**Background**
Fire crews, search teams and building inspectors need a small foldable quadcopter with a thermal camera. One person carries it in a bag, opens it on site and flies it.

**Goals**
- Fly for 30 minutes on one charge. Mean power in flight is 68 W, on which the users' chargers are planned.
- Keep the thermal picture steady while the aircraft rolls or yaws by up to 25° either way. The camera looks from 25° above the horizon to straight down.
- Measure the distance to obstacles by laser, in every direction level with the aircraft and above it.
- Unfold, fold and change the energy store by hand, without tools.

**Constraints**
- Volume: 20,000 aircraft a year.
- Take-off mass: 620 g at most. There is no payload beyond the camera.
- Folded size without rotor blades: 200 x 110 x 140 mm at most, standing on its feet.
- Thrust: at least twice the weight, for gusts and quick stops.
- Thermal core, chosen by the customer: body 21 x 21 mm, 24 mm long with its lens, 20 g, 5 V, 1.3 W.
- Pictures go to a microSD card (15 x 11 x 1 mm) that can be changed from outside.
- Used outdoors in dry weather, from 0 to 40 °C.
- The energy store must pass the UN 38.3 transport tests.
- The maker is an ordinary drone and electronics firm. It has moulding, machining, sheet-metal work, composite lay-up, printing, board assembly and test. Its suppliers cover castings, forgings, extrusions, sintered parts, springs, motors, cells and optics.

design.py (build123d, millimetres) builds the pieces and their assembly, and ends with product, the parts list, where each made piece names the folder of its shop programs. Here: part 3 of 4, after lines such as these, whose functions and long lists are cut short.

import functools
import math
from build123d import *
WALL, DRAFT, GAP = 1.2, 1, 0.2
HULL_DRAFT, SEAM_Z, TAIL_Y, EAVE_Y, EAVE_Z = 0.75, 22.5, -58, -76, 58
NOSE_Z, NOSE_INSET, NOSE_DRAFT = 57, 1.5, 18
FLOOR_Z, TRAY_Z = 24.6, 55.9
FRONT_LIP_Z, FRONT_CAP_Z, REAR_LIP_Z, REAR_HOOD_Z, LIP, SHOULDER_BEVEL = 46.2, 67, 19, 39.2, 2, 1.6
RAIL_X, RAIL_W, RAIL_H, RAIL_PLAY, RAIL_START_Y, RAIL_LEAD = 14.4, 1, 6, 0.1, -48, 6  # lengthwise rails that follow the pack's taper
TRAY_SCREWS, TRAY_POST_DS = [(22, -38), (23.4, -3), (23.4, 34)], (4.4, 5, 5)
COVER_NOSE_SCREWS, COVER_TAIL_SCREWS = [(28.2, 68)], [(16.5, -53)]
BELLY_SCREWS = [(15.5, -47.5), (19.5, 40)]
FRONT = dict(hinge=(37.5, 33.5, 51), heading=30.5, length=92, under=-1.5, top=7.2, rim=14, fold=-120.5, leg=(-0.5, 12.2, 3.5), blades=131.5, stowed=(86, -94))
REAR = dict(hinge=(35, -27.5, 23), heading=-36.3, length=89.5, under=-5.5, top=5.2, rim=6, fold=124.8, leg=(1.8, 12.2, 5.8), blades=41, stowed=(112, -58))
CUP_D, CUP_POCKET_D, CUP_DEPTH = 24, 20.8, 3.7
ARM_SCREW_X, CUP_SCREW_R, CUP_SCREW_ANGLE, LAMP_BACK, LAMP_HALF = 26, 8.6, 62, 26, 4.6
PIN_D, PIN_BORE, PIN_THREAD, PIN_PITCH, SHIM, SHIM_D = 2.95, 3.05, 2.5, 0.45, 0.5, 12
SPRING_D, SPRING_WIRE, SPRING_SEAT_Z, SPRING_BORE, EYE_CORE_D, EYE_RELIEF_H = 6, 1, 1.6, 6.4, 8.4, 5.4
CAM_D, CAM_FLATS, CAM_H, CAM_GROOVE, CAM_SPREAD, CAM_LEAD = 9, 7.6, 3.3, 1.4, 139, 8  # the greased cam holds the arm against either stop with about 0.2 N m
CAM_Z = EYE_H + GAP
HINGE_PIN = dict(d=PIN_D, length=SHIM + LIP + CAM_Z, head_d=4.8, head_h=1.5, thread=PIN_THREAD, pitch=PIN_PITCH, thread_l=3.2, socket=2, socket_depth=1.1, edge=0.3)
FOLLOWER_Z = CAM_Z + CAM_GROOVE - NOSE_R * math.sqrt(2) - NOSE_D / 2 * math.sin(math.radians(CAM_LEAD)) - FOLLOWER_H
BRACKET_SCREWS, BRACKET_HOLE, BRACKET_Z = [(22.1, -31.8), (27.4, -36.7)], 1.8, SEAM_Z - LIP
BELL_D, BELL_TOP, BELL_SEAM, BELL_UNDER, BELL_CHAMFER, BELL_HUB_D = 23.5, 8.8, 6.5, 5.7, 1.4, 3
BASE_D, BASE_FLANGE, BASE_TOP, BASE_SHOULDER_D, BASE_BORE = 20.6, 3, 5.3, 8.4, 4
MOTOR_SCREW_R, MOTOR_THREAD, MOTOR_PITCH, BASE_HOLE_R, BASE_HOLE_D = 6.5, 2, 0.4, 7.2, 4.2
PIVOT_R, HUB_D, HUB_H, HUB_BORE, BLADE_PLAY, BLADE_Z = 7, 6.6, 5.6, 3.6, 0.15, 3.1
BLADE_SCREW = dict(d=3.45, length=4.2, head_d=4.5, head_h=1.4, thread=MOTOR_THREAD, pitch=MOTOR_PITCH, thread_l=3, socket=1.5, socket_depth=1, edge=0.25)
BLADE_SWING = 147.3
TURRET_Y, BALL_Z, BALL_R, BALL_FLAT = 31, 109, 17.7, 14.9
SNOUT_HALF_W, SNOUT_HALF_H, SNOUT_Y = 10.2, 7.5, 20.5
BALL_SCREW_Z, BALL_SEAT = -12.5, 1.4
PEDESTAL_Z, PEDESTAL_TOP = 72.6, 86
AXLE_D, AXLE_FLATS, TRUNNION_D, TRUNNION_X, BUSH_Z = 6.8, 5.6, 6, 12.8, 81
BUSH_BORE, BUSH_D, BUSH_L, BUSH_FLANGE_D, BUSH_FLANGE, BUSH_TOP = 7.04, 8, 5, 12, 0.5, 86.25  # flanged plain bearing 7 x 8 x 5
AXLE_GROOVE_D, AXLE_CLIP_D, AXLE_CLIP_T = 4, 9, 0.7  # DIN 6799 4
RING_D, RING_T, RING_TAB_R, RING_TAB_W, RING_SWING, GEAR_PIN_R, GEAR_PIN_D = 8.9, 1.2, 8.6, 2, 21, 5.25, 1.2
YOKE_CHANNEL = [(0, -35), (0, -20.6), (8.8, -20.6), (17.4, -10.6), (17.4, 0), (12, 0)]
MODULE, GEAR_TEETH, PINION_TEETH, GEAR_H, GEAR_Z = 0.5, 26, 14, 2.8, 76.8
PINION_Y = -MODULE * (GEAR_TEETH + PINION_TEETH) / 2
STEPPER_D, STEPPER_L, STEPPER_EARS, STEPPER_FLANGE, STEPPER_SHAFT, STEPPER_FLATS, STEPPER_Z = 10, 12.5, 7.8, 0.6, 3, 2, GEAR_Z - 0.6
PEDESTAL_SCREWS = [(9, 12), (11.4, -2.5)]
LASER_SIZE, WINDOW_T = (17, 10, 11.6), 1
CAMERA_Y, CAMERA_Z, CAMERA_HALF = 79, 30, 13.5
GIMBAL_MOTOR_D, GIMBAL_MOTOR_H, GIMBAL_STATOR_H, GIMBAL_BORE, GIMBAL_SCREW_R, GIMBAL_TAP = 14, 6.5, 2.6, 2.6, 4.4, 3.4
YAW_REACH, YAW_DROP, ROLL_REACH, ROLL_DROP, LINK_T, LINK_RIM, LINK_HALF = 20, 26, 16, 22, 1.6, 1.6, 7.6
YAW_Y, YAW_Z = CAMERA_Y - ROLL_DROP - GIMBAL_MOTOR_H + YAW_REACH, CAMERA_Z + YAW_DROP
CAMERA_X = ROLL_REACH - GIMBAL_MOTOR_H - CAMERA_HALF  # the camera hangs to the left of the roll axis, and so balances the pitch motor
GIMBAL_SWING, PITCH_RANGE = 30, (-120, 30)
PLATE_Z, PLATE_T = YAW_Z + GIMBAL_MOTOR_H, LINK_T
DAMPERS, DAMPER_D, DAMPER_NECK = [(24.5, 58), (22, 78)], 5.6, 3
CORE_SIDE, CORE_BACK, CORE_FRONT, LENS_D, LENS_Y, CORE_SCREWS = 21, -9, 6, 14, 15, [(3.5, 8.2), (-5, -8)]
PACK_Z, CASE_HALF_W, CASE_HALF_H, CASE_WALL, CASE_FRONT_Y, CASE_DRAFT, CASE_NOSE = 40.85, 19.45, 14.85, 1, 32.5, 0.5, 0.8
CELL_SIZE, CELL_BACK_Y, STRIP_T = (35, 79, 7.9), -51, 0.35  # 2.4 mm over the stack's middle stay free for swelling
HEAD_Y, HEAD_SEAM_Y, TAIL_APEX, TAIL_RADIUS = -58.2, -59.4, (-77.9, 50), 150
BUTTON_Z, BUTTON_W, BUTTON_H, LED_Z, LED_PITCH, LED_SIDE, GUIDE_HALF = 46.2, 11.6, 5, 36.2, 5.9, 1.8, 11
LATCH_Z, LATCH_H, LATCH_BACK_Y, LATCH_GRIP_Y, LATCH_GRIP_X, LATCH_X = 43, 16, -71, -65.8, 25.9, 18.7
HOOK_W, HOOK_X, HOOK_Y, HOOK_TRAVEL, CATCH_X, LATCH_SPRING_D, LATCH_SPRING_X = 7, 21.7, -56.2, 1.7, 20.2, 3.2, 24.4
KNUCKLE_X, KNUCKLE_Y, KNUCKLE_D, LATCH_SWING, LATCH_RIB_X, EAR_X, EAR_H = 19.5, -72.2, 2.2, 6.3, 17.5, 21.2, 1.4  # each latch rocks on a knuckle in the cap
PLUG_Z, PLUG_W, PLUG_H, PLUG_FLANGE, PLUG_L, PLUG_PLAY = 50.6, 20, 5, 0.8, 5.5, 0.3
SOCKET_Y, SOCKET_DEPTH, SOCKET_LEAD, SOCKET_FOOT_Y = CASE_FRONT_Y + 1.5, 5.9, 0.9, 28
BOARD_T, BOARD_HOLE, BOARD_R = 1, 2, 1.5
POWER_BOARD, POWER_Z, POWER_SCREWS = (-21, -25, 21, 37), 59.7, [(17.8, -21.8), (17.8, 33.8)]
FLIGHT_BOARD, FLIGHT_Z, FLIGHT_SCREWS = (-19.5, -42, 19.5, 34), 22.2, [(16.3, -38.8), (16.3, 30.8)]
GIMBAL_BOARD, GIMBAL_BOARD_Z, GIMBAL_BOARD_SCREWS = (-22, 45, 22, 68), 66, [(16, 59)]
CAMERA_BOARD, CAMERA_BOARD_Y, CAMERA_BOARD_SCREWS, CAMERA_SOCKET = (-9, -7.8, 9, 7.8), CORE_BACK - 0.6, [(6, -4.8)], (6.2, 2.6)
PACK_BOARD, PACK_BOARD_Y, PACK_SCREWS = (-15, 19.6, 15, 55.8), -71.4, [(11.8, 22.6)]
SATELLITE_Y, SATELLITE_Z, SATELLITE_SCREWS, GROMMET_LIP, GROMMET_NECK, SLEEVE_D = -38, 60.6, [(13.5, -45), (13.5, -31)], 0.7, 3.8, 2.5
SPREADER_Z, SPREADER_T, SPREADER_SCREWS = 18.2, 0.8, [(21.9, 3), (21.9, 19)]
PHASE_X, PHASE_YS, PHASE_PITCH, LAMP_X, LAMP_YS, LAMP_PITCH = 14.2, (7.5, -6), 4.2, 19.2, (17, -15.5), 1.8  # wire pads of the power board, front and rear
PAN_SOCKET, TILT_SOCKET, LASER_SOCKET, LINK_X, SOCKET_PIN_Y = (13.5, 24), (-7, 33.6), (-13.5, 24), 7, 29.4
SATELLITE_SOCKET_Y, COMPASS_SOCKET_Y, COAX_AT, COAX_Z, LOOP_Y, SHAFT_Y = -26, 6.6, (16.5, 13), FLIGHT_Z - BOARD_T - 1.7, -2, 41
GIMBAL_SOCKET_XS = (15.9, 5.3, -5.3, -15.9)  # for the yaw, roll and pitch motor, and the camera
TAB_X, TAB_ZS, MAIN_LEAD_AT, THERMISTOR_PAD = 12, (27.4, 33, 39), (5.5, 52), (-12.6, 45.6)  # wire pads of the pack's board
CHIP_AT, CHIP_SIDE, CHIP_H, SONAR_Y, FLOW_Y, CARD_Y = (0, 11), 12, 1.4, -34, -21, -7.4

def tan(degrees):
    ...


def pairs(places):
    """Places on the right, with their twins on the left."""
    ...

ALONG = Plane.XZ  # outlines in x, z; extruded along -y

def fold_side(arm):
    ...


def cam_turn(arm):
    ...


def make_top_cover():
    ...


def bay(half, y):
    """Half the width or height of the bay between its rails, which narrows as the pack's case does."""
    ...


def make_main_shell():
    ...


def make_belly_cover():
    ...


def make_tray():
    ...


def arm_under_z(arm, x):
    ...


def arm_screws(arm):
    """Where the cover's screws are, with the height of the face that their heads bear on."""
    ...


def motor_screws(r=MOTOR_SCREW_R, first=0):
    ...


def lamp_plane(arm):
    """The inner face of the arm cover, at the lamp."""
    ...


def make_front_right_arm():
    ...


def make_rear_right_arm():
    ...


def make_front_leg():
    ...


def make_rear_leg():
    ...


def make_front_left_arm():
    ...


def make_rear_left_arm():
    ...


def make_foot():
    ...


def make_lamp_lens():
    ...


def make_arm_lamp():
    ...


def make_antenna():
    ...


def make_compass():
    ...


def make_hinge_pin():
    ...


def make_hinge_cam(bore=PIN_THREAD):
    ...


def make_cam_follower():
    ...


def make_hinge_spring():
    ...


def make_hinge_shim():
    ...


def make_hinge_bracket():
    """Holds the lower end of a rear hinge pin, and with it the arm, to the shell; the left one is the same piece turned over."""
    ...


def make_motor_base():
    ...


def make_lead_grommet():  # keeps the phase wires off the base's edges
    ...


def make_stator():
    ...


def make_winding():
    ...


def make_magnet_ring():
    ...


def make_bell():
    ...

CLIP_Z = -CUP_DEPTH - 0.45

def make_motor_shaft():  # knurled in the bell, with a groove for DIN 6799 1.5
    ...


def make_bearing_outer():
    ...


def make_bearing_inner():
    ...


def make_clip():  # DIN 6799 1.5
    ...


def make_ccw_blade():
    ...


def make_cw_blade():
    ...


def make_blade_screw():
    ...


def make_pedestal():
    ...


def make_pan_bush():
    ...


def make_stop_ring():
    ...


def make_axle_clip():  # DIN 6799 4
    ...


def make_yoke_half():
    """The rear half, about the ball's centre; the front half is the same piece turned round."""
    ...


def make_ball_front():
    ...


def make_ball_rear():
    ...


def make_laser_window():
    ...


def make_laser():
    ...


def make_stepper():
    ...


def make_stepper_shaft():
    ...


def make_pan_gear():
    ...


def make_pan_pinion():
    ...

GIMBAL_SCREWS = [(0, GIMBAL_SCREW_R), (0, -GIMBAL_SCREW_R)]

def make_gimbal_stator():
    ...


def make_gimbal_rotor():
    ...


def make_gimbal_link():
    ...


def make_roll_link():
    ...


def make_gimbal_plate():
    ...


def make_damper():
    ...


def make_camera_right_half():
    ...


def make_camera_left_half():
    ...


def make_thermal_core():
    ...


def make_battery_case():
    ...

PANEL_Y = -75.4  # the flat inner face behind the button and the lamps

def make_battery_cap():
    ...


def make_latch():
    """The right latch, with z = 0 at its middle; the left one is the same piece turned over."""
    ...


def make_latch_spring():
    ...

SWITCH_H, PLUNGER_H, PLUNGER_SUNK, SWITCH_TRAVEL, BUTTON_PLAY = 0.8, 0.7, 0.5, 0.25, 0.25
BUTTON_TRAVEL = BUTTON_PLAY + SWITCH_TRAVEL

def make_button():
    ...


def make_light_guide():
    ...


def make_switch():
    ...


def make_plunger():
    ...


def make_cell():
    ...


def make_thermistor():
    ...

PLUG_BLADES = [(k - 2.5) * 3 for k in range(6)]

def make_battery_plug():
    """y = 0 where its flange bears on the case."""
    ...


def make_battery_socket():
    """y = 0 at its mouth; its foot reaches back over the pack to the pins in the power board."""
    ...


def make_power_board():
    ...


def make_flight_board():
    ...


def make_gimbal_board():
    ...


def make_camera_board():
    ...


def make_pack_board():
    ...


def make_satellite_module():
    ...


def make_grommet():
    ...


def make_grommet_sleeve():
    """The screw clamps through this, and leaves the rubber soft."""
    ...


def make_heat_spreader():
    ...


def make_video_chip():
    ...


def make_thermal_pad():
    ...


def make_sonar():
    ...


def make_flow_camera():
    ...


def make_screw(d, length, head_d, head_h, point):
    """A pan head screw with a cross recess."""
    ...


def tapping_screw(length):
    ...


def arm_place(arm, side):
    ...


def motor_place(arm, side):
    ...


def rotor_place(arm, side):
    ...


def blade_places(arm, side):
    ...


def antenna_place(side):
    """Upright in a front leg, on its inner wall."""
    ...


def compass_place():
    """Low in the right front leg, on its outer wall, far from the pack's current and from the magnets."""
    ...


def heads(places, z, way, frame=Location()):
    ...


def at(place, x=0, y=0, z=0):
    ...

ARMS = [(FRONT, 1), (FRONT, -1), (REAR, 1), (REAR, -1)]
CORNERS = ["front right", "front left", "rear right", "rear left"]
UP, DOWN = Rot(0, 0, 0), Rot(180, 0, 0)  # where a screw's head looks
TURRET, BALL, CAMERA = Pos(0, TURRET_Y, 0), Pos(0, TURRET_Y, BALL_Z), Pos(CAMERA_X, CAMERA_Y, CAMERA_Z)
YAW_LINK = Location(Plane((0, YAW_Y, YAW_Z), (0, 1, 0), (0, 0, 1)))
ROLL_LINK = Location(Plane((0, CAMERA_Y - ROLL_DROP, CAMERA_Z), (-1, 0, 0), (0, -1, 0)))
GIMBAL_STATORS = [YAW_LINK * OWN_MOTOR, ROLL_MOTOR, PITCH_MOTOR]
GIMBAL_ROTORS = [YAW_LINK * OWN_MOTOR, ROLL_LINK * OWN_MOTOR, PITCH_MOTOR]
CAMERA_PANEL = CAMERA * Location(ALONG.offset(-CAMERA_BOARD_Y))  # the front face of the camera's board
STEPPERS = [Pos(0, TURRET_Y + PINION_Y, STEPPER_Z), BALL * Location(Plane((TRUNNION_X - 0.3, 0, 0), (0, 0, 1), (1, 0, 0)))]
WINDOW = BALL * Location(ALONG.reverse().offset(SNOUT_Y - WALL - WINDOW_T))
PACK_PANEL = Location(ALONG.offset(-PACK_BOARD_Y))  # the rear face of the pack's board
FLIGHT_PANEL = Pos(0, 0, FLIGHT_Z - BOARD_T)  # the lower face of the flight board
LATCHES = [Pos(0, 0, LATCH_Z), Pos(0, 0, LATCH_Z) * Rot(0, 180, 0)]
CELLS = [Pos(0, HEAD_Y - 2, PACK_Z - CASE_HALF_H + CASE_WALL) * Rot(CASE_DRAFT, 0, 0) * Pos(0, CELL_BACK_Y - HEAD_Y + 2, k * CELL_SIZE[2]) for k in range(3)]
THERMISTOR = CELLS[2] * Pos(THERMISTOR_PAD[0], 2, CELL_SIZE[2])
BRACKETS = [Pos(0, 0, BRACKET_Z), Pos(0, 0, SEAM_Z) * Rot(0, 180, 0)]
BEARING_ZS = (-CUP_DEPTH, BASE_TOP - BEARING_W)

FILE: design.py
SCREWS = {  # thread-forming screws of 5, 6 and 4.5 mm, and M1.6 x 4 screws, by what they hold
    "Case screw": {
        **{corner: [arm_place(*a) * Pos(p) * DOWN for p in arm_screws(a[0])] for corner, a in zip(CORNERS, ARMS)},
        "tray": heads(pairs(TRAY_SCREWS), TRAY_Z + WALL, UP), "nose": heads(pairs(COVER_NOSE_SCREWS), NOSE_Z, DOWN), "tail": heads(pairs(COVER_TAIL_SCREWS), TRAY_Z + 1.8, DOWN),
        "belly": heads(pairs(BELLY_SCREWS), SEAM_Z - 4.5 - WALL, DOWN), "spreader": heads(pairs(SPREADER_SCREWS), SPREADER_Z, DOWN),
        "pedestal": heads(pairs(PEDESTAL_SCREWS), PEDESTAL_Z - WALL, DOWN, TURRET), "ball": heads([(0, BALL_SCREW_Z)], BALL_SEAT, UP, BALL * Location(ALONG))},
    "Module screw": {"satellite": heads(pairs(SATELLITE_SCREWS), SATELLITE_Z + BOARD_T + GROMMET_LIP, UP), "bracket": heads(pairs(BRACKET_SCREWS), BRACKET_Z, DOWN)},
    "Board screw": {
        "power": heads(pairs(POWER_SCREWS), POWER_Z + BOARD_T, UP), "flight": heads(pairs(FLIGHT_SCREWS), 0, DOWN, FLIGHT_PANEL),
        "gimbal": heads(pairs(GIMBAL_BOARD_SCREWS), GIMBAL_BOARD_Z + BOARD_T, UP), "pack": heads(pairs(PACK_SCREWS), 0, UP, PACK_PANEL),
        "stepper": heads(pairs([(STEPPER_EARS, 0)]), -STEPPER_FLANGE, DOWN, STEPPERS[0])},
    "Gimbal screw": {
        **{f"{axis} stator": heads(GIMBAL_SCREWS, -t, DOWN, place) for axis, place, t in zip(("yaw", "roll", "pitch"), GIMBAL_STATORS, (PLATE_T, LINK_T, LINK_T))},
        **{f"{axis} rotor": heads(GIMBAL_SCREWS, GIMBAL_MOTOR_H + t, UP, place) for axis, place, t in zip(("yaw", "roll", "pitch"), GIMBAL_ROTORS, (LINK_T, LINK_T, WALL))},
        "camera board": heads(pairs(CAMERA_BOARD_SCREWS), BOARD_T, UP, CAMERA_PANEL)}}


def screw_places(kind):
    return [place for places in SCREWS[kind].values() for place in places]


def screws(kind, use):
    """The names of the screws of one use."""
    uses = [name for name, places in SCREWS[kind].items() for _ in places]
    return [f"{kind}-{k + 1}" for k, name in enumerate(uses) if name == use]


def copies(piece, *numbers):
    return [f"{piece}-{n}" for n in numbers]


def blades_of(n):
    return copies("CCW blade" if n in (1, 4) else "CW blade", *((1, 2) if n < 3 else (3, 4)))


# ---- Cables

def wire(d, finish, stations):
    """A wire through corners (body, point), each rounded with a radius of three diameters."""
    points, through = [Vector(p) for _, p in stations], []
    for k, (body, _) in enumerate(stations):
        before, after = (points[k] - points[k - 1] if k else None), (points[k + 1] - points[k] if k + 1 < len(points) else None)
        if before is None or after is None:
            marks = [(points[k], (before or after).normalized())]
        else:
            reach = min(max(3.05 * d * tan(before.get_angle(after) / 2), 0.4), 0.48 * before.length, 0.48 * after.length)
            marks = [(points[k] - before.normalized() * reach, before.normalized()), (points[k] + after.normalized() * reach, after.normalized())]
        through += [[body, [round(v, 2) for v in point], [round(v, 3) for v in way]] for point, way in marks]
    return {"d": d, "finish": finish, "through": through}


def lead(d, colours, stations, ends=None):
    """Wires side by side along one way, one of each colour; from its last corner each may go on to an end of its own."""
    points, wires = [Vector(p) for _, p in stations], []
    ways = [(b - a).normalized() for a, b in zip(points, points[1:])]
    for k, colour in enumerate(colours):
        aside, corners = Plane(points[0], z_dir=ways[0]).x_dir.rotate(Axis((0, 0, 0), ways[0]), 360 * k / len(colours)) * (d / 2 / math.sin(math.pi / len(colours))), []
        for (body, _), point, before, after in zip(stations, points, ways[:1] + ways, ways + ways[-1:]):
            mitre = aside.dot(after) / (1 + before.dot(after))
            corners.append((body, point + aside - before * mitre))
            aside -= (before + after) * mitre
        wires.append(wire(d, f"{colour} rubber", corners + (ends[k] if ends else [])))
    return wires


PHASES, PAIR, QUAD = ("black", "grey", "white"), ("red", "black"), ("red", "black", "yellow", "white")
SIX = (*QUAD, "green", "blue")
SEVEN = (*SIX, "brown")
GIMBAL_LEAD = (*PHASES, "red", "brown", "green", "blue")  # three phases, and supply and signals of two Hall sensors
GIMBAL_WIRE, SHEATH_D = 0.29, 2.6  # AWG 36; a thin silicone sheath
POWER_TOP, PLUG_TOP = POWER_Z + BOARD_T, POWER_Z + BOARD_T + 4.3  # the power board's face, and the top of its plugs


def on_body(body, points, place=Location(), side=1):
    return [(body, at(place, x, side * y, z)) for x, y, z in points]


def on_frame(points, side=1):
    return [("frame", (side * x, y, z)) for x, y, z in points]


def arm_cables(corner, arm, side):
    """The three phase wires of a motor, the lamp's pair and, in front, the antenna's coaxial lead and the compass's lead."""
    end, place, hand, body, row = arm["length"], arm_place(arm, side), side * fold_side(arm), f"{corner} arm", arm is REAR
    lamp_x, low = end - LAMP_BACK, min(arm["rim"] - 8.4, 3.4)
    lamp_top = arm_under_z(arm, lamp_x) + WALL + 2.6
    run = lambda lift: [(38, 3.5, 3 + lift), (10, 3.5, 2.8 + lift), (1.5, 5.5, 2.8 + lift), (-5, 5.5, 2.8 + lift)]
    phases = on_body(body, [(end - BASE_HOLE_R, 0, arm["rim"] - 0.4), (end - BASE_HOLE_R, 0, low), (lamp_x + 3, 1.5, lamp_top + 1.7), *run(0.4)], place, hand)
    lamp = on_body(body, [(lamp_x - LAMP_HALF, 0, lamp_top - 0.6), (lamp_x - 10, 0, lamp_top - 0.6), *run(2)], place, hand)
    cables = []
    if arm is FRONT:
        phases += on_frame([(23.7, 22, 54), (23.4, 14, POWER_TOP + 3.6)], side)
        lamp += on_frame([(23, 23.6, 56), (22.4, 20, POWER_TOP + 2)], side)
        coax = [(body, at(antenna_place(side), 0.3, 0, 0))] + on_body(body, [(end + 1.1, 0, 0.9), (lamp_x + 8, 3.5, 0.9), *run(-1.15)], place, hand)
        cables.append(wire(0.8, "black rubber", coax + on_frame([(29, 23, 53.2), (23, 21, 53.2), (23, COAX_AT[1], 40), (23, COAX_AT[1], COAX_Z), (*COAX_AT, COAX_Z)], side)))
        if side > 0:
            compass = [(body, at(compass_place(), -0.3))] + on_body(body, [(end + 7, 0, 1.6), (lamp_x + 10, -3, 1.6), (lamp_x - 14, -3, 2.2), (36, 2.9, 2.2), *run(-1.15)[1:]], place, hand)
            plug_z = FLIGHT_Z - BOARD_T - 0.9
            way = [(29, 23.9, 52.9), (24.2, 21, 52.9), (24, 10.8, 40), (24, 10.8, plug_z), (22.6, COMPASS_SOCKET_Y, plug_z), (FLIGHT_BOARD[2] - 0.5, COMPASS_SOCKET_Y, plug_z)]
            cables += lead(GIMBAL_WIRE, QUAD, compass + on_frame(way))
    else:
        phases += on_frame([(23.2, -15, 25.8), (23.3, -13, POWER_TOP + 3.6)], side)
        lamp += on_frame([(23.4, -18, 27.6), (23, -18, POWER_TOP + 2)], side)
    pad = lambda x, y, high: on_frame([(x, y, POWER_TOP + high), (x, y, POWER_TOP)], side)
    cables.append(wire(SHEATH_D, "#b4b8bd rubber", phases))  # the sheath of the phase wires, which lies open at the hinge
    return [*cables, *lead(1.1, ["grey"] * 3, phases, [pad(PHASE_X, PHASE_YS[row] + k * PHASE_PITCH, 4.6) for k in (-1, 0, 1)]),
            *lead(0.45, PAIR, lamp, [pad(LAMP_X, LAMP_YS[row] + k * LAMP_PITCH / 2, 2) for k in (-1, 1)])]

def gimbal_cables():
    """A lead to the yaw, roll and pitch motor and one to the camera. They are threaded through the hollow motors, and then get their plugs."""
    top, back, side = GIMBAL_BOARD_Z + BOARD_T + 0.9, YAW_Y - YAW_REACH - LINK_T - 0.9, ROLL_REACH + LINK_T + 0.9
    under, front, entry = YAW_Z - LINK_T - 1.5, CAMERA_Y - ROLL_DROP + LINK_T + 1.5, CAMERA_X + CORE_SIDE / 2
    plug = lambda k, y: on_frame([(GIMBAL_SOCKET_XS[k], GIMBAL_BOARD[3] - 0.5, top), (GIMBAL_SOCKET_XS[k], y, top)])
    cables = lead(GIMBAL_WIRE, GIMBAL_LEAD, plug(0, YAW_Y + 3.6) + on_frame([(1.2, YAW_Y + 3.6, top), (1.2, YAW_Y + 0.9, PLATE_Z + 3), (1.1, YAW_Y + 0.6, PLATE_Z)]))
    for k, (x, y, shift) in enumerate(((0.55, -0.3, 1.4), (-0.55, -0.3, 0.3), (0, 0.55, -0.3)), 1):
        way = plug(k, YAW_Y + 2 * y) + on_frame([(x, YAW_Y + y, top), (x, YAW_Y + y, PLATE_Z - 2)])
        way += on_body("yaw link", [(x, YAW_Y + y, under), (shift, back, under), (shift, back, CAMERA_Z + 0.6 * (k == 1))])
        roll = on_body("roll link", [(shift, front, CAMERA_Z), (side, front, CAMERA_Z + 0.6 * (k == 2)), (side, CAMERA_Y, CAMERA_Z + 1.45 * (k == 2))])
        if k == 1:
            cables += lead(GIMBAL_WIRE, GIMBAL_LEAD, way + on_body("yaw link", [(shift, YAW_Y - YAW_REACH, CAMERA_Z + 0.6)]))
        elif k == 2:
            cables += lead(GIMBAL_WIRE, GIMBAL_LEAD, way + roll + on_body("roll link", [(ROLL_REACH, CAMERA_Y, CAMERA_Z + 1.45)]))
        else:
            socket = [(entry + 0.9, CAMERA_Y, CAMERA_Z), *(at(CAMERA_PANEL, x, CAMERA_SOCKET[1], BOARD_T + 0.7) for x in (CORE_SIDE / 2 + 0.9, CAMERA_BOARD[2] - 0.5))]
            cables += lead(GIMBAL_WIRE, QUAD, way + roll + on_body("camera", [(entry, CAMERA_Y, CAMERA_Z)]))
            cables += lead(GIMBAL_WIRE, ("orange", "brown", "green", "blue"), way + roll + on_body("camera", socket))
    return cables


def turret_cables():
    """Each lead lies in a loop under the top cover, which takes up the pan's twist and lets it be plugged in with the cover lifted."""
    loop = lambda out, x, y, z: [(out, LOOP_Y, z), (x, LOOP_Y, z), (x, y, z), (x, y, PLUG_TOP)]
    beside, low = STEPPER_D / 2 + 2.6, PLUG_TOP + 2.4
    cables = lead(0.4, SIX, on_frame([(x, TURRET_Y + PINION_Y, low) for x in (STEPPER_D / 2, beside)] + loop(beside, *PAN_SOCKET, low)))
    starts = [[(TRUNNION_X - 0.3 - STEPPER_L, -0.45, 0)], [(-5, SNOUT_Y - WALL - WINDOW_T - LASER_SIZE[1], 0), (-5, 0.45, 0)]]
    for start, y, socket, colours, out in zip(starts, (-0.45, 0.45), (TILT_SOCKET, LASER_SOCKET), (SIX, QUAD), (-11, -beside)):
        bend, z = YOKE_CHANNEL[1][1], PLUG_TOP + 3 + 1.4 * y
        way = on_body("ball", [*start, (-10, y, 0)], BALL) + on_body("yoke", [*((-x, y, z) for x, z in YOKE_CHANNEL[-2:1:-1]), (-2.2, y, bend), (0, y, bend - 2.2)], BALL)
        cables += lead(0.3, colours, way + on_frame([(0, TURRET_Y + y, z), (out, TURRET_Y - 3, z), *loop(out, *socket, z)]))
    return cables


def body_cables():
    high, low, gimbal_z = PLUG_TOP + 2.8, FLIGHT_Z - BOARD_T - 1.5, GIMBAL_BOARD_Z + BOARD_T + 1.5
    return [*lead(0.6, SEVEN, on_frame([(LINK_X, TILT_SOCKET[1], PLUG_TOP), (LINK_X, TILT_SOCKET[1], high), (LINK_X, SHAFT_Y, high), (LINK_X, SHAFT_Y, low), (LINK_X, FLIGHT_BOARD[3] - 0.5, low)])),
            *lead(0.6, SIX, on_frame([(LINK_X, FLIGHT_BOARD[3] - 0.5, low), (LINK_X, SHAFT_Y, low), (LINK_X, SHAFT_Y, gimbal_z), (LINK_X, GIMBAL_BOARD[1] + 0.5, gimbal_z)], -1)),
            *lead(0.4, SIX, on_frame([(17, SATELLITE_Y + 1, SATELLITE_Z + 0.5), (22.8, -28, SATELLITE_Z + 0.5), (22.6, SATELLITE_SOCKET_Y, low), (FLIGHT_BOARD[2] - 0.5, SATELLITE_SOCKET_Y, low)]))]


def pack_cables():
    """Plus, minus and data run along the case's roof as flat insulated copper strips, 12 x 0.25 for the poles, which lie one on the other so that their fields cancel.
    A pole's ends are trimmed to 8 mm and rolled into pins of 1.8. These, both tabs from the rear end of each cell and the thermistor's pair come through the board,
    and are soldered on its open rear face before the cap goes on."""
    (x, z), y, end = MAIN_LEAD_AT, PACK_BOARD_Y + BOARD_T, CELL_BACK_Y + CELL_SIZE[1] + 0.6
    roof = lambda at_y, layer: PACK_Z + bay(CASE_HALF_H, at_y) - RAIL_PLAY - CASE_WALL - (layer + 0.6) * STRIP_T
    cables = [wire(STRIP_T, f"{colour} rubber", on_body("battery", [(side * x, y, z), (run, HEAD_Y - 4, roof(HEAD_Y, layer)), (run, end, roof(end, layer)), (blade, CASE_FRONT_Y - WALL - 0.6, PLUG_Z + 1.2)]))
              for side, run, layer, blade, colour in ((-1, 0, 0, PLUG_BLADES[4], "red"), (1, 0, 1, PLUG_BLADES[1], "black"), (0, 8, 0, PLUG_BLADES[3], "white"))]
    cables += [wire(0.5, "black rubber", on_body("battery", [at(THERMISTOR, way * 0.6, 0, 0.3), at(THERMISTOR, way * 0.6, -6, 0.3), (THERMISTOR_PAD[0], y, THERMISTOR_PAD[1] + way)])) for way in (1, -1)]
    return cables + [wire(1.6, "nickel", [("battery", at(cell, side * TAB_X, 0, CELL_SIZE[2] / 2)), ("battery", (side * TAB_X, y, tab_z))]) for cell, tab_z in zip(CELLS, TAB_ZS) for side in (1, -1)]


# ---- The product's description

def put(names, way=None, travel=20, **more):
    names = [names] if isinstance(names, str) else list(names)
    return {"put": names, **({"from": [round(v, 4) for v in way], "travel": travel} if way else {}), **more}


def group(name, *steps):
    return {"group": name, "steps": list(steps)}


ABOVE, BELOW, AHEAD, BEHIND, RIGHT, LEFT = (0, 0, 1), (0, 0, -1), (0, 1, 0), (0, -1, 0), (1, 0, 0), (-1, 0, 0)


def arm_copies(n):
    """The names of the pieces of the n-th arm."""
    return f"{CORNERS[n - 1].capitalize()} arm-1", f"{'Front' if n < 3 else 'Rear'} leg-{2 - n % 2}"


def arm_steps(n):
    corner, (arm, leg), sideways = CORNERS[n - 1], arm_copies(n), Plane(rotor_place(*ARMS[n - 1])).x_dir
    rotor = group(f"{corner} rotor", put(f"Bell-{n}"), put(f"Motor shaft-{n}", ABOVE), put(f"Magnet ring-{n}", BELOW))
    motor = group(f"{corner} motor", put(f"Motor base-{n}"), put([f"Bearing outer ring-{2 * n - 1}", f"Bearing inner ring-{2 * n - 1}"], BELOW),
                  put([f"Bearing outer ring-{2 * n}", f"Bearing inner ring-{2 * n}"], ABOVE), put(f"Lead grommet-{n}", BELOW), put([f"Stator-{n}", f"Winding-{n}"], ABOVE),
                  rotor, put(f"@{corner} rotor", ABOVE), put(f"Shaft clip-{n}", -sideways))
    cover = group(f"{corner} leg", put(leg), put(f"Foot-{n}", BELOW), put(f"Lamp lens-{n}", ABOVE), put(f"Arm lamp-{n}", ABOVE), *[put("Compass-1", ABOVE, 50)] * (n == 1),
                  *[put(f"Antenna-{n}", ABOVE, 45)] * (n < 3))
    rear_hinge = [put(f"Hinge cam-{n}", ABOVE), put(f"Hinge shim-{n}", BELOW), put(f"Hinge bracket-{n - 2}", BELOW), put(f"Hinge pin-{n}", BELOW)] * (n > 2)
    return group(f"{corner} arm", put(arm), motor, put(f"@{corner} motor", ABOVE), put(copies("Motor screw", 3 * n - 2, 3 * n - 1, 3 * n), BELOW), cover, put(f"@{corner} leg", BELOW),
                 put(screws("Case screw", corner), BELOW, 10), put(f"Hinge spring-{n}", ABOVE), put(f"Cam follower-{n}", ABOVE), *rear_hinge)


def assembly_order():
    ball_front = group("ball front", put("Ball front-1"), put("Laser window-1", BEHIND, 25), put("Laser rangefinder-1", BEHIND, 25))
    head = group("head", put("Ball rear-1"), put("Yoke half-1", AHEAD), put(["Stepper-2", "Stepper shaft-2"], AHEAD), put("Yoke half-2", AHEAD), ball_front, put("@ball front", AHEAD),
                 put(screws("Case screw", "ball"), BEHIND))
    pan_drive = group("pan drive", put(["Stepper-1", "Stepper shaft-1"]), put("Pan pinion-1", ABOVE))
    turret = group("turret", put("Pedestal-1"), put("Pan bush-1", ABOVE), head, put("@head", ABOVE), put("Stop ring-1", BELOW), put("Pan gear-1", BELOW), put("Axle clip-1", path=[[0, 7.5, 0], [0, 0, -12]]),
                   pan_drive, put("@pan drive", BELOW), put(screws("Board screw", "stepper"), BELOW))
    lid = group("lid", put("Top cover-1"), turret, put("@turret", ABOVE), put(screws("Case screw", "pedestal"), BELOW))
    plate = group("gimbal base", put("Gimbal plate-1"), put(["Gimbal stator-1", "Gimbal rotor-1"], BELOW), put(screws("Gimbal screw", "yaw stator"), ABOVE),
                  put("Gimbal board-1", ABOVE), put(screws("Board screw", "gimbal"), ABOVE))
    yaw = group("yaw link", put("Gimbal link-1"), put(["Gimbal stator-2", "Gimbal rotor-2"], AHEAD, 35), put(screws("Gimbal screw", "roll stator"), BEHIND))
    core = group("core", put("Thermal core-1"), put("Camera board-1", BEHIND), put(screws("Gimbal screw", "camera board"), BEHIND))
    camera = group("camera", put("Camera right half-1"), put(["Gimbal stator-3", "Gimbal rotor-3"], RIGHT), put(screws("Gimbal screw", "pitch rotor"), LEFT), core, put("@core", LEFT, 30),
                   put(copies("Core screw", 1, 2), RIGHT), put("Camera left half-1", LEFT), put(copies("Core screw", 3, 4), LEFT))
    power = group("power board", put("Power board-1"), put("Battery socket-1", BELOW))
    flight = group("flight board", put("Flight board-1"), put(["Video processor-1", "Ultrasonic sensor-1", "Flow camera-1"], BELOW), put("Thermal pad-1", BELOW))
    satellite = group("satellite module", put("Satellite module-1"), put(copies("Grommet", 1, 2, 3, 4), ABOVE), put(copies("Grommet sleeve", 1, 2, 3, 4), ABOVE))
    panel = group("pack board", put("Pack board-1"), put(["Power switch-1", "Switch plunger-1"], BEHIND))
    latches = [step for n, way in ((1, LEFT), (2, RIGHT)) for step in (group(f"latch {n}", put(f"Latch-{n}"), put(f"Latch spring-{n}", way)), put(f"@latch {n}", AHEAD))]
    cap = group("battery cap", put("Battery cap-1"), put(["Button-1", "Light guide-1"], AHEAD, 25), *latches)
    battery = group("battery", put("Battery case-1"), put("Battery plug-1", AHEAD), *(put(name, (0, -1, -tan(CASE_DRAFT)), 105) for name in (*copies("Cell", 1, 2, 3), "Cell thermistor-1")),
                    panel, put("@pack board", BEHIND), put(screws("Board screw", "pack"), BEHIND), cap, put("@battery cap", BEHIND))
    aircraft = group(
        "aircraft", put("Main shell-1"), put("Tray-1", ABOVE), put(screws("Case screw", "tray"), ABOVE),
        put(copies("Hinge shim", 1, 2), ABOVE), *(step for n in (1, 2) for step in (arm_steps(n), put(f"@{CORNERS[n - 1]} arm", ABOVE, 80))),
        put(copies("Hinge cam", 1, 2), ABOVE), put(copies("Hinge pin", 1, 2), BELOW),
        *(step for n in (3, 4) for step in (arm_steps(n), put(f"@{CORNERS[n - 1]} arm", BELOW, 30), put(screws("Module screw", "bracket")[n - 3::2], BELOW))),
        power, put("@power board", ABOVE), put(screws("Board screw", "power"), ABOVE), satellite, put("@satellite module", ABOVE), put(screws("Module screw", "satellite"), ABOVE),
        put(copies("Damper", 1, 2, 3, 4), ABOVE), plate, put("@gimbal base", ABOVE),
        yaw, put("@yaw link", BELOW, 50), put(screws("Gimbal screw", "yaw rotor"), BELOW, 45), put("Roll link-1", AHEAD, 45), put(screws("Gimbal screw", "roll rotor"), AHEAD, 45),
        camera, put("@camera", AHEAD, 35), put(screws("Gimbal screw", "pitch stator"), RIGHT),
        flight, put("@flight board", BELOW), put(screws("Board screw", "flight"), BELOW), put("Heat spreader-1", BELOW), put(screws("Case screw", "spreader"), BELOW),
        # Every lead is plugged in while the top is still open
        lid, put("@lid", ABOVE, 30), put(screws("Case screw", "nose") + screws("Case screw", "tail"), BELOW, 50),
        put("Belly cover-1", BELOW), put(screws("Case screw", "belly"), BELOW),
        put([blade for n in (1, 2, 3, 4) for blade in blades_of(n)], ABOVE), put(copies("Blade screw", *range(1, 9)), ABOVE))
    return [battery, put("@battery"), aircraft, put("@aircraft", AHEAD, 115, aside={"Latch-1": [-HOOK_TRAVEL, 0, 0], "Latch-2": [HOOK_TRAVEL, 0, 0]})]


def moving_bodies():
    bodies = {"frame": ["Main shell-1"]}
    for n, corner in enumerate(CORNERS, 1):
        bodies[f"{corner} arm"] = [*arm_copies(n), *(f"{piece}-{n}" for piece in ("Foot", "Lamp lens", "Arm lamp", "Hinge spring", "Motor base", "Lead grommet", "Stator", "Winding")), *[f"Antenna-{n}"] * (n < 3),
                                   *["Compass-1"] * (n == 1), *copies("Bearing outer ring", 2 * n - 1, 2 * n), *copies("Motor screw", 3 * n - 2, 3 * n - 1, 3 * n), *screws("Case screw", corner)]
        bodies[f"{corner} follower"] = [f"Cam follower-{n}"]
        bodies[f"{corner} rotor"] = [*(f"{piece}-{n}" for piece in ("Bell", "Magnet ring", "Motor shaft", "Shaft clip")), *copies("Bearing inner ring", 2 * n - 1, 2 * n), *copies("Blade screw", 2 * n - 1, 2 * n)]
        bodies.update({f"{corner} blade {k}": [blade] for k, blade in enumerate(blades_of(n), 1)})
    return {**bodies,
            "yaw link": ["Gimbal link-1", "Gimbal rotor-1", "Gimbal stator-2", *screws("Gimbal screw", "yaw rotor"), *screws("Gimbal screw", "roll stator")],
            "roll link": ["Roll link-1", "Gimbal rotor-2", "Gimbal stator-3", *screws("Gimbal screw", "roll rotor"), *screws("Gimbal screw", "pitch stator")],
            "camera": ["Camera right half-1", "Camera left half-1", "Thermal core-1", "Gimbal rotor-3", *screws("Gimbal screw", "pitch rotor"), *copies("Core screw", 1, 2, 3, 4),
                       "Camera board-1", *screws("Gimbal screw", "camera board")],
            "pinion": ["Pan pinion-1", "Stepper shaft-1"], "yoke": ["Yoke half-1", "Yoke half-2", "Pan gear-1", "Axle clip-1", "Stepper shaft-2"], "stop ring": ["Stop ring-1"],
            "ball": ["Ball front-1", "Ball rear-1", "Laser window-1", "Laser rangefinder-1", "Stepper-2", *screws("Case screw", "ball")],
            "battery": ["Battery case-1", "Battery cap-1", "Battery plug-1", "Pack board-1", "Power switch-1", "Light guide-1", "Cell thermistor-1", *copies("Cell", 1, 2, 3), *copies("Latch spring", 1, 2),
                        *screws("Board screw", "pack")],
            "right latch": ["Latch-1"], "left latch": ["Latch-2"], "button": ["Button-1"], "plunger": ["Switch plunger-1"]}


def hinge(name, on, moves, point, axis, **more):
    return {"name": name, "type": "hinge", "on": on, "moves": moves, "at": point, "axis": axis, **more}


def slide(name, on, moves, point, axis, travel, **more):
    return {"name": name, "type": "slide", "on": on, "moves": moves, "at": point, "axis": axis, "range": travel, **more}


def stowed(n):
    """A rotor turned across its arm, with both blades laid back along it."""
    corner, (arm, side) = CORNERS[n - 1], ARMS[n - 1]
    return {f"{corner} rotor": side * (arm["heading"] + 90 - arm["blades"]), **{f"{corner} blade {k}": side * angle for k, angle in enumerate(arm["stowed"], 1)}}


def all_joints():
    joints = []
    for n, (corner, (arm, side)) in enumerate(zip(CORNERS, ARMS), 1):
        body, place, rear = f"{corner} arm", arm_place(arm, side), n + 2 * (n < 3)
        first = {**stowed(rear), **({f"{CORNERS[rear - 1]} fold": REAR["fold"]} if n < 3 else {})}
        joints += [hinge(f"{corner} fold", "frame", body, at(place), [0, 0, side * fold_side(arm)], range=[0, abs(arm["fold"])], after=first, lifted=True, holds_by=[f"Cam follower-{n}", f"Hinge cam-{n}"]),
                   slide(f"{corner} follower", body, f"{corner} follower", at(place, 0, 0, FOLLOWER_Z), [0, 0, 1], [-0.8, 0.5]),
                   hinge(f"{corner} rotor", body, f"{corner} rotor", at(motor_place(arm, side)), [0, 0, 1]),
                   *(hinge(f"{corner} blade {k}", f"{corner} rotor", f"{corner} blade {k}", at(blade), [0, 0, 1], range=[-BLADE_SWING, BLADE_SWING], holds_by="load") for k, blade in enumerate(blade_places(arm, side), 1))]
    return [*joints,
            hinge("gimbal yaw", "frame", "yaw link", at(YAW_LINK), [0, 0, 1], range=[-GIMBAL_SWING, GIMBAL_SWING]),
            hinge("gimbal roll", "yaw link", "roll link", at(ROLL_LINK), [0, 1, 0], range=[-GIMBAL_SWING, GIMBAL_SWING]),
            hinge("gimbal pitch", "roll link", "camera", at(CAMERA, CAMERA_HALF), [1, 0, 0], range=list(PITCH_RANGE)),
            hinge("turret pan", "frame", "yoke", [0, TURRET_Y, PEDESTAL_TOP], [0, 0, 1], range=[-180, 180]), hinge("turret tilt", "yoke", "ball", at(BALL), [1, 0, 0], range=[-30, 150]),
            hinge("pan pinion", "frame", "pinion", at(STEPPERS[0]), [0, 0, 1]), hinge("stop ring", "frame", "stop ring", at(TURRET, 0, 0, BUSH_Z), [0, 0, 1], range=[-RING_SWING, RING_SWING]),
            slide("battery", "frame", "battery", [0, TAIL_Y, PACK_Z], [0, -1, 0], [0, 95], comes_out=True, after={"right latch": LATCH_SWING, "left latch": LATCH_SWING}, holds_by=["Latch-1", "Main shell-1"]),
            *(hinge(f"{name} latch", "battery", f"{name} latch", [side * KNUCKLE_X, KNUCKLE_Y, LATCH_Z], [0, 0, side], range=[0, LATCH_SWING]) for name, side in (("right", 1), ("left", -1))),
            slide("button", "battery", "button", [0, PANEL_Y, BUTTON_Z], [0, 1, 0], [0, BUTTON_TRAVEL], holds_by="hand"),
            slide("switch", "battery", "plunger", [0, PACK_BOARD_Y, BUTTON_Z], [0, 1, 0], [0, SWITCH_TRAVEL])]


def made(name, material, finish, **more):
    return {name: {"folder": name.lower().replace(" ", "_"), "material": material, "finish": finish, **more}}


def bought(name, what, finish=None, material=None, grams=None, **more):
    return {name: {"bought": what, **{key: value for key, value in (("finish", finish), ("material", material), ("grams", grams)) if value}, **more}}


def thread(d, pitch, start, end, male=False):
    return {"male": male, "d": d, "pitch": pitch, "from": list(start), "to": list(end)}


def shoulder_thread(screw):
    return thread(screw["thread"], screw["pitch"], (0, 0, -screw["length"] - screw["pitch"]), (0, 0, -screw["length"] - screw["thread_l"]), True)


def all_pieces():
    shell, blade, grey, black = "#242528 plastic", "#333437 plastic", "#606066 plastic", "black plastic"
    stator, gimbal_motor = "wound stator 19 x 4, 12 slots, 1500 rpm/V, 11.4 V 5 A, for a brushless motor", "hollow-shaft brushless gimbal motor 14 x 6.5, 5 V 1 W, 7 mN m, with bearings and Hall sensors"
    stepper, bearing, switch = "micro geared stepper motor 10 mm, 50:1, 5 V 0.6 W, 15 mN m, with home switch", "ball bearing MR52ZZ 2 x 5 x 2.5", "tactile push switch 5.2 x 5.2 x 1.5, 3.5 N, 12 V 50 mA"
    low = -CUP_DEPTH
    entries = [
        *(made(name, "PC-ABS", shell) for name in ("Main shell", "Top cover", "Belly cover")), made("Tray", "PC-ABS", black),
        *(made(name, "PA6-GF30", shell) for name in ("Front right arm", "Front left arm", "Rear right arm", "Rear left arm", "Front leg", "Rear leg")),
        made("Foot", "TPU", "#2c2c2e plastic"), made("Lamp lens", "PC", "clear"),
        made("Hinge pin", "bolt steel 23MnB4", "blackened steel", threads=[shoulder_thread(HINGE_PIN)]),
        made("Hinge cam", "stainless steel 420", "stainless steel", threads=[thread(PIN_THREAD, PIN_PITCH, (0, 0, 0), (0, 0, CAM_H))]),
        made("Cam follower", "stainless steel 420", "stainless steel"), made("Hinge spring", "spring steel", "blackened steel"),
        bought("Hinge shim", "greased nylon shim washer 3.2 x 12 x 0.5", black, "PA6", 0.06), made("Hinge bracket", "PA6-GF30", shell),
        made("Motor base", "aluminium 6061-T6", "aluminium", threads=[thread(MOTOR_THREAD, MOTOR_PITCH, (x, y, low), (x, y, low + BASE_FLANGE)) for x, y in motor_screws()]),
        made("Bell", "aluminium 6061-T6", "aluminium", threads=[thread(MOTOR_THREAD, MOTOR_PITCH, (x, 0, BELL_TOP), (x, 0, BELL_UNDER)) for x in (PIVOT_R, -PIVOT_R)]),
        bought("Stator", stator, "blackened steel", "electrical steel M270-35A", 4.2), bought("Winding", stator, "copper", "copper", 2.8),
        bought("Lead grommet", "silicone wire grommet, bore 3, for a hole of 4.2 in 3 mm", "black rubber", "silicone", 0.04),
        bought("Magnet ring", "rotor ring 23.5 x 6, steel yoke with 14 neodymium magnets N42SH, for a brushless motor", "stainless steel", "steel", 4.5),
        bought("Motor shaft", "ground and hardened motor shaft 2 x 14 with knurled end and clip groove", "stainless steel", "stainless steel 420", 0.3), bought("Shaft clip", "DIN6799 1.5"),
        bought("Bearing outer ring", bearing, "stainless steel", "bearing steel 100Cr6", 0.14), bought("Bearing inner ring", bearing, "stainless steel", "bearing steel 100Cr6", 0.06),
        made("CCW blade", "PA6-GF30", blade), made("CW blade", "PA6-GF30", blade),
        made("Blade screw", "bolt steel 23MnB4", "blackened steel", threads=[shoulder_thread(BLADE_SCREW)]),
        bought("Arm lamp", "LED navigation lamp module 9 x 3.4, 5 V 20 mA", "white plastic", "FR4", 0.1), bought("Antenna", "printed 5.8 GHz dipole antenna 32 x 3.4", "green plastic", "FR4", 0.2),
        bought("Compass", "three-axis compass module 9 x 3.4, I2C, 3.3 V 5 mA", "green plastic", "FR4", 0.1),
        *(made(name, "ASA", grey) for name in ("Pedestal", "Yoke half", "Ball front", "Ball rear")), made("Laser window", "PC", "#1a0c10 plastic"),
        made("Pan gear", "PA6", "white plastic"), made("Pan pinion", "acetal (POM)", "white plastic"), made("Stop ring", "acetal (POM)", "white plastic"),
        bought("Pan bush", "flanged polymer plain bearing 7 x 8 x 5, flange 12", "#55565a plastic", "PA6", 0.1), bought("Axle clip", "DIN6799 4"),
        bought("Stepper", stepper, "zinc steel", "steel", 4.6), bought("Stepper shaft", stepper, "brass", "brass", 0.3),
        bought("Laser rangefinder", "laser rangefinder module 905 nm, 20 m, 5 V 0.4 W", black, "PC", 3),
        made("Gimbal plate", "PC-ABS", black), *(made(name, "PA6-GF30", "#3a3b3e plastic") for name in ("Gimbal link", "Roll link")),
        made("Camera right half", "PC-ABS", "#3a3b3e plastic"), made("Camera left half", "PC-ABS", "#3a3b3e plastic"),
        bought("Gimbal stator", gimbal_motor, "dark grey paint", "aluminium", 2.6, threads=[thread(1.6, 0.35, (x, y, 0), (x, y, GIMBAL_STATOR_H)) for x, y in GIMBAL_SCREWS]),
        bought("Gimbal rotor", gimbal_motor, "dark grey paint", "aluminium", 2.6, threads=[thread(1.6, 0.35, (x, y, GIMBAL_MOTOR_H), (x, y, GIMBAL_MOTOR_H - GIMBAL_TAP)) for x, y in GIMBAL_SCREWS]),
        bought("Thermal core", "thermal camera core 256 x 192, 25 Hz, with germanium lens, 5 V 1.3 W", "black paint", "aluminium", 20,
               threads=[thread(1.6, 0.35, (side * CORE_SIDE / 2, y, z), (side * (CORE_SIDE / 2 - 3.8), y, z)) for side in (1, -1) for y, z in CORE_SCREWS]
               + [thread(1.6, 0.35, (x, CAMERA_BOARD_Y, z), (x, CAMERA_BOARD_Y + 3.8, z)) for x, z in pairs(CAMERA_BOARD_SCREWS)]),
        bought("Damper", "silicone gimbal damper ball 5.6 x 5", "grey rubber", "silicone", 0.15), bought("Grommet", "silicone anti-vibration grommet 5.2 x 2.4", "black rubber", "silicone", 0.05),
        bought("Grommet sleeve", "brass spacer sleeve 1.8 x 2.5 x 2.4", "brass", "brass", 0.05),
        made("Battery case", "PC-ABS V0", shell), made("Battery cap", "PC-ABS V0", shell), made("Latch", "acetal (POM)", shell), made("Latch spring", "stainless steel 304", "stainless steel"),
        made("Button", "PC-ABS", "#d4d4d4 plastic"), made("Light guide", "PC", "#dcdcdc plastic"),
        bought("Cell", "lithium polymer pouch cell 3.8 V 3000 mAh, 7.9 x 35 x 79", "aluminium", "aluminium", 56), bought("Cell thermistor", "film NTC thermistor 10k, 12 x 3.6, on leads", "#c88a2a plastic", "PET", 0.05),
        bought("Battery plug", "6-way blade battery connector 35 A, pack side", black, "PBT-GF30", 1.2), bought("Battery socket", "6-way blade battery connector 35 A, board side", black, "PBT-GF30", 2.4),
        bought("Power switch", switch, black, "PA6", 0.1), bought("Switch plunger", switch, "brass", "brass", 0.02),
        *(made(name, "FR4", "green") for name in ("Power board", "Flight board", "Gimbal board", "Camera board", "Pack board")), made("Heat spreader", "aluminium 5052-H32", "black anodised aluminium"),
        bought("Satellite module", "GPS and GLONASS module with 18 mm patch antenna and the flight gyro and accelerometer, 5 V 0.2 W", "#d8b99a plastic", "ceramic", 9),
        bought("Video processor", "video processor with its DRAM in the package, BGA 12 x 12, 1.8 W", black, "epoxy", 0.4), bought("Thermal pad", "silicone thermal pad 12 x 12 x 1", "#5aa0e0 plastic", "silicone", 0.38),
        bought("Ultrasonic sensor", "ultrasonic height sensor 10 mm, 40 kHz", "aluminium", "aluminium", 1), bought("Flow camera", "optical flow camera module 8 x 8, 3.3 V", black, "PC", 0.5),
        bought("Case screw", "TAPPING 1.7x5"), bought("Module screw", "TAPPING 1.7x6"), bought("Board screw", "TAPPING 1.7x4.5"),
        bought("Motor screw", "ISO7045 M2x4"), bought("Gimbal screw", "ISO7045 M1.6x4"), bought("Core screw", "ISO7045 M1.6x6")]
    return {name: words for entry in entries for name, words in entry.items()}


def all_joins():
    joins = []
    for n in (1, 2, 3, 4):
        leg, base = arm_copies(n)[1], f"Motor base-{n}"
        joins += [[f"Foot-{n}", leg, "glue"], [f"Lamp lens-{n}", leg, "glue"], [f"Arm lamp-{n}", f"Lamp lens-{n}", "glue"], *[[f"Antenna-{n}", leg, "glue"]] * (n < 3),
                  [f"Stator-{n}", base, "glue"], [f"Motor shaft-{n}", f"Bell-{n}", "press"], [f"Magnet ring-{n}", f"Bell-{n}", "press"], [f"Lead grommet-{n}", base, "snap"],
                  *([race, base, "press"] for race in copies("Bearing outer ring", 2 * n - 1, 2 * n)), *([race, f"Motor shaft-{n}", "glue"] for race in copies("Bearing inner ring", 2 * n - 1, 2 * n))]
    # Blade screws, hinge pins, and the motors' and the gimbal's screws go in with thread locker, the magnet rings with retaining compound; neither is listed
    return [*joins, ["Yoke half-1", "Yoke half-2", "glue"], ["Pan bush-1", "Pedestal-1", "press"], ["Compass-1", "Front leg-1", "glue"], ["Pan pinion-1", "Stepper shaft-1", "press"], ["Stepper-2", "Ball rear-1", "glue"],
            ["Laser window-1", "Ball front-1", "glue"], ["Laser rangefinder-1", "Laser window-1", "glue"],
            ["Battery cap-1", "Battery case-1", "weld"],  # ultrasonic; the ridge that melts isn't drawn
            ["Battery plug-1", "Battery case-1", "glue"], ["Cell-1", "Battery case-1", "glue"], ["Cell-2", "Cell-1", "glue"], ["Cell-3", "Cell-2", "glue"], ["Cell thermistor-1", "Cell-3", "glue"],
            ["Light guide-1", "Battery cap-1", "glue"], ["Power switch-1", "Pack board-1", "solder"], ["Battery socket-1", "Power board-1", "solder"], ["Thermal pad-1", "Video processor-1", "glue"],
            *([part, "Flight board-1", "solder"] for part in ("Video processor-1", "Ultrasonic sensor-1", "Flow camera-1")),
            *([damper, holder, "snap"] for damper in copies("Damper", 1, 2, 3, 4) for holder in ("Main shell-1", "Gimbal plate-1")),
            *([grommet, "Satellite module-1", "snap"] for grommet in copies("Grommet", 1, 2, 3, 4))]


def spin(turns):
    return {f"{corner} rotor": way * 360 * turns for corner, way in zip(CORNERS, (1, -1, -1, 1))}


if __name__ == "__main__":
    foot, lens, lamp, antenna = make_foot(), make_lamp_lens(), make_arm_lamp(), make_antenna()
    front_leg, rear_leg = make_front_leg(), make_rear_leg()
    pin, cam, follower, spring, shim, bracket = make_hinge_pin(), make_hinge_cam(), make_cam_follower(), make_hinge_spring(), make_hinge_shim(), make_hinge_bracket()
    base, stator, winding, magnets, bell, shaft = make_motor_base(), make_stator(), make_winding(), make_magnet_ring(), make_bell(), make_motor_shaft()
    outer_ring, inner_ring, clip, lead_grommet = make_bearing_outer(), make_bearing_inner(), make_clip(), make_lead_grommet()
    ccw, cw, blade_screw = make_ccw_blade(), make_cw_blade(), make_blade_screw()
    yoke, stepper, stepper_shaft = make_yoke_half(), make_stepper(), make_stepper_shaft()
    gimbal_stator, gimbal_rotor, damper = make_gimbal_stator(), make_gimbal_rotor(), make_damper()
    grommet, sleeve = make_grommet(), make_grommet_sleeve()
    latch, latch_spring, cell = make_latch(), make_latch_spring(), make_cell()
    case_screw, module_screw, board_screw = tapping_screw(5), tapping_screw(6), tapping_screw(4.5)
    motor_screw, gimbal_screw, core_screw = make_screw(2, 4, 4, 1.6, 0.24), make_screw(1.6, 4, 3.2, 1.3, 0.19), make_screw(1.6, 6, 3.2, 1.3, 0.19)
    assembly = Compound(children=[
        Location() * make_main_shell(),  # Main shell-1
        Location() * make_top_cover(),  # Top cover-1
        Location() * make_belly_cover(),  # Belly cover-1
        Location() * make_tray(),  # Tray-1
        arm_place(FRONT, 1) * make_front_right_arm(),  # Front right arm-1
        arm_place(FRONT, -1) * make_front_left_arm(),  # Front left arm-1
        arm_place(REAR, 1) * make_rear_right_arm(),  # Rear right arm-1
        arm_place(REAR, -1) * make_rear_left_arm(),  # Rear left arm-1
        *[arm_place(*a) * front_leg for a in ARMS[:2]],  # Front leg
        *[arm_place(*a) * rear_leg for a in ARMS[2:]],  # Rear leg
        *[arm_place(arm, side) * Pos(arm["length"] + arm["leg"][2], 0, -arm["hinge"][2]) * foot for arm, side in ARMS],  # Foot
        *[arm_place(arm, side) * Location(lamp_plane(arm)) * lens for arm, side in ARMS],  # Lamp lens
        *[arm_place(arm, side) * Location(lamp_plane(arm)) * lamp for arm, side in ARMS],  # Arm lamp
        *[antenna_place(side) * antenna for side in (1, -1)],  # Antenna
        compass_place() * make_compass(),  # Compass-1
        *[arm_place(*a) * Pos(0, 0, -SHIM - LIP) * DOWN * pin for a in ARMS],  # Hinge pin
        *[arm_place(*a) * Pos(0, 0, -SHIM) * shim for a in ARMS],  # Hinge shim
        *[place * bracket for place in BRACKETS],  # Hinge bracket
        *[arm_place(*a) * Pos(0, 0, SPRING_SEAT_Z) * spring for a in ARMS],  # Hinge spring
        *[arm_place(*a) * Pos(0, 0, FOLLOWER_Z) * follower for a in ARMS],  # Cam follower
        *[arm_place(arm, side) * Pos(0, 0, CAM_Z) * Rot(0, 0, side * cam_turn(arm)) * cam for arm, side in ARMS],  # Hinge cam
        *[motor_place(*a) * base for a in ARMS],  # Motor base
        *[motor_place(*a) * Pos(-BASE_HOLE_R, 0) * lead_grommet for a in ARMS],  # Lead grommet
        *[motor_place(*a) * stator for a in ARMS],  # Stator
        *[motor_place(*a) * winding for a in ARMS],  # Winding
        *[motor_place(*a) * Pos(0, 0, z) * outer_ring for a in ARMS for z in BEARING_ZS],  # Bearing outer ring
        *[motor_place(*a) * Pos(0, 0, z) * inner_ring for a in ARMS for z in BEARING_ZS],  # Bearing inner ring

        *[place * motor_screw for a in ARMS for place in heads(motor_screws(), -CUP_DEPTH - WALL, DOWN, motor_place(*a))],  # Motor screw
        *[rotor_place(*a) * magnets for a in ARMS],  # Magnet ring
        *[rotor_place(*a) * bell for a in ARMS],  # Bell
        *[rotor_place(*a) * shaft for a in ARMS],  # Motor shaft
        *[rotor_place(*a) * Pos(0, 0, CLIP_Z + 0.02) * clip for a in ARMS],  # Shaft clip
        *[place * ccw for a in (ARMS[0], ARMS[3]) for place in blade_places(*a)],  # CCW blade
        *[place * cw for a in (ARMS[1], ARMS[2]) for place in blade_places(*a)],  # CW blade
        *[place * Pos(0, 0, BLADE_SCREW["length"] - BLADE_PLAY / 2) * blade_screw for a in ARMS for place in blade_places(*a)],  # Blade screw
        TURRET * make_pedestal(),  # Pedestal-1
        Pos(0, TURRET_Y, BUSH_TOP) * make_pan_bush(),  # Pan bush-1
        Pos(0, TURRET_Y, GEAR_Z + GEAR_H + 0.05) * make_stop_ring(),  # Stop ring-1
        Pos(0, TURRET_Y, GEAR_Z - AXLE_CLIP_T) * Rot(0, 0, -90) * make_axle_clip(),  # Axle clip-1
        *[BALL * Rot(0, 0, turn) * yoke for turn in (0, 180)],  # Yoke half
        BALL * make_ball_front(),  # Ball front-1
        BALL * make_ball_rear(),  # Ball rear-1
        WINDOW * make_laser_window(),  # Laser window-1
        WINDOW * make_laser(),  # Laser rangefinder-1
        *[place * stepper for place in STEPPERS],  # Stepper
        *[place * stepper_shaft for place in STEPPERS],  # Stepper shaft
        Pos(0, TURRET_Y, GEAR_Z) * make_pan_gear(),  # Pan gear-1
        Pos(0, TURRET_Y + PINION_Y, GEAR_Z) * make_pan_pinion(),  # Pan pinion-1
        Location() * make_gimbal_plate(),  # Gimbal plate-1
        *[Pos(x, y, NOSE_Z) * damper for x, y in pairs(DAMPERS)],  # Damper
        YAW_LINK * make_gimbal_link(),  # Gimbal link-1
        ROLL_LINK * make_roll_link(),  # Roll link-1
        *[place * gimbal_stator for place in GIMBAL_STATORS],  # Gimbal stator
        *[place * gimbal_rotor for place in GIMBAL_ROTORS],  # Gimbal rotor
        CAMERA * make_camera_right_half(),  # Camera right half-1
        CAMERA * make_camera_left_half(),  # Camera left half-1
        CAMERA * make_thermal_core(),  # Thermal core-1
        CAMERA_PANEL * make_camera_board(),  # Camera board-1
        *[CAMERA * Pos(side * CAMERA_HALF, y, z) * Rot(0, side * 90, 0) * core_screw for side in (1, -1) for y, z in CORE_SCREWS],  # Core screw
        Location() * make_battery_case(),  # Battery case-1
        Location() * make_battery_cap(),  # Battery cap-1
        *[place * cell for place in CELLS],  # Cell
        THERMISTOR * make_thermistor(),  # Cell thermistor-1
        *[place * latch for place in LATCHES],  # Latch
        *[place * Pos(LATCH_RIB_X, LATCH_GRIP_Y, 0) * Rot(0, 90, 0) * latch_spring for place in LATCHES],  # Latch spring
        Location() * make_button(),  # Button-1
        Location() * make_light_guide(),  # Light guide-1
        PACK_PANEL * Pos(0, 0, -BOARD_T) * make_pack_board(),  # Pack board-1
        PACK_PANEL * Pos(0, BUTTON_Z, 0) * make_switch(),  # Power switch-1
        PACK_PANEL * Pos(0, BUTTON_Z, 0) * make_plunger(),  # Switch plunger-1
        Pos(0, CASE_FRONT_Y, PLUG_Z) * make_battery_plug(),  # Battery plug-1
        Pos(0, SOCKET_Y, PLUG_Z) * make_battery_socket(),  # Battery socket-1
        Pos(0, 0, POWER_Z) * make_power_board(),  # Power board-1
        Pos(0, 0, FLIGHT_Z) * Rot(0, 180, 0) * make_flight_board(),  # Flight board-1
        Pos(0, 0, GIMBAL_BOARD_Z) * make_gimbal_board(),  # Gimbal board-1
        Pos(0, SATELLITE_Y, SATELLITE_Z) * make_satellite_module(),  # Satellite module-1
        *[Pos(x, y, SATELLITE_Z) * grommet for x, y in pairs(SATELLITE_SCREWS)],  # Grommet
        *[Pos(x, y, SATELLITE_Z) * sleeve for x, y in pairs(SATELLITE_SCREWS)],  # Grommet sleeve
        FLIGHT_PANEL * Pos(*CHIP_AT) * make_video_chip(),  # Video processor-1
        FLIGHT_PANEL * Pos(*CHIP_AT, -CHIP_H) * make_thermal_pad(),  # Thermal pad-1
        Pos(0, 0, SPREADER_Z) * make_heat_spreader(),  # Heat spreader-1
        FLIGHT_PANEL * Pos(0, SONAR_Y) * make_sonar(),  # Ultrasonic sensor-1
        FLIGHT_PANEL * Pos(0, FLOW_Y) * make_flow_camera(),  # Flow camera-1
        *[place * case_screw for place in screw_places("Case screw")],  # Case screw
        *[place * module_screw for place in screw_places("Module screw")],  # Module screw
        *[place * board_screw for place in screw_places("Board screw")],  # Board screw
        *[place * gimbal_screw for place in screw_places("Gimbal screw")],  # Gimbal screw
    ])

    product = {
        "name": "Folding quadcopter with thermal camera", "yearly": 20000, "balances": True,
        "pieces": all_pieces(), "bodies": moving_bodies(), "joins": all_joins(), "joints": all_joints(), "order": assembly_order(),
        "stops": [*({"joint": f"{corner} fold", "at": angle, "between": [arm_copies(n)[0], "Main shell-1"]} for n, corner in enumerate(CORNERS, 1) for angle in (0, abs(ARMS[n - 1][0]["fold"]))),
                  *({"joint": f"{name} latch", "at": angle, "between": [f"Latch-{n}", "Battery cap-1"]} for n, name in ((1, "right"), (2, "left")) for angle in (0, LATCH_SWING)),
                  *({"joint": "stop ring", "at": way * RING_SWING, "between": ["Stop ring-1", "Pedestal-1"]} for way in (1, -1)),
                  *({"joint": f"{corner} blade {k}", "at": way * BLADE_SWING, "between": blades_of(n)} for n, corner in enumerate(CORNERS, 1) for k in (1, 2) for way in (1, -1)),
                  {"joint": "battery", "at": 0, "between": ["Battery case-1", "Main shell-1"]},
                  {"joint": "button", "at": 0, "between": ["Button-1", "Battery cap-1"]}, {"joint": "switch", "at": SWITCH_TRAVEL, "between": ["Switch plunger-1", "Power switch-1"]}],
        "couples": [{"follows": "pan pinion", "drive": "turret pan", "ratio": -GEAR_TEETH / PINION_TEETH, "between": ["Pan pinion-1", "Pan gear-1"]}],
        "followers": [*({"joint": f"{corner} follower", "between": [f"Cam follower-{n}", f"Hinge cam-{n}"], "toward": 1} for n, corner in enumerate(CORNERS, 1)),
                      {"joint": "switch", "between": ["Switch plunger-1", "Button-1"], "toward": -1}, {"joint": "stop ring", "between": ["Stop ring-1", "Pan gear-1"], "pushed": True}],
        "springs": [*({"copy": f"Hinge spring-{n}", "from": [f"{corner} arm", at(arm_place(*a), 0, 0, SPRING_SEAT_Z)], "to": [f"{corner} follower", at(arm_place(*a), 0, 0, FOLLOWER_Z)]}
                      for n, (corner, a) in enumerate(zip(CORNERS, ARMS), 1)),
                    *({"copy": f"Latch spring-{n}", "from": ["battery", at(place, LATCH_RIB_X, LATCH_GRIP_Y)], "to": [f"{name} latch", at(place, LATCH_SPRING_X, LATCH_GRIP_Y)]}
                      for n, (name, place) in enumerate(zip(("right", "left"), LATCHES), 1))],
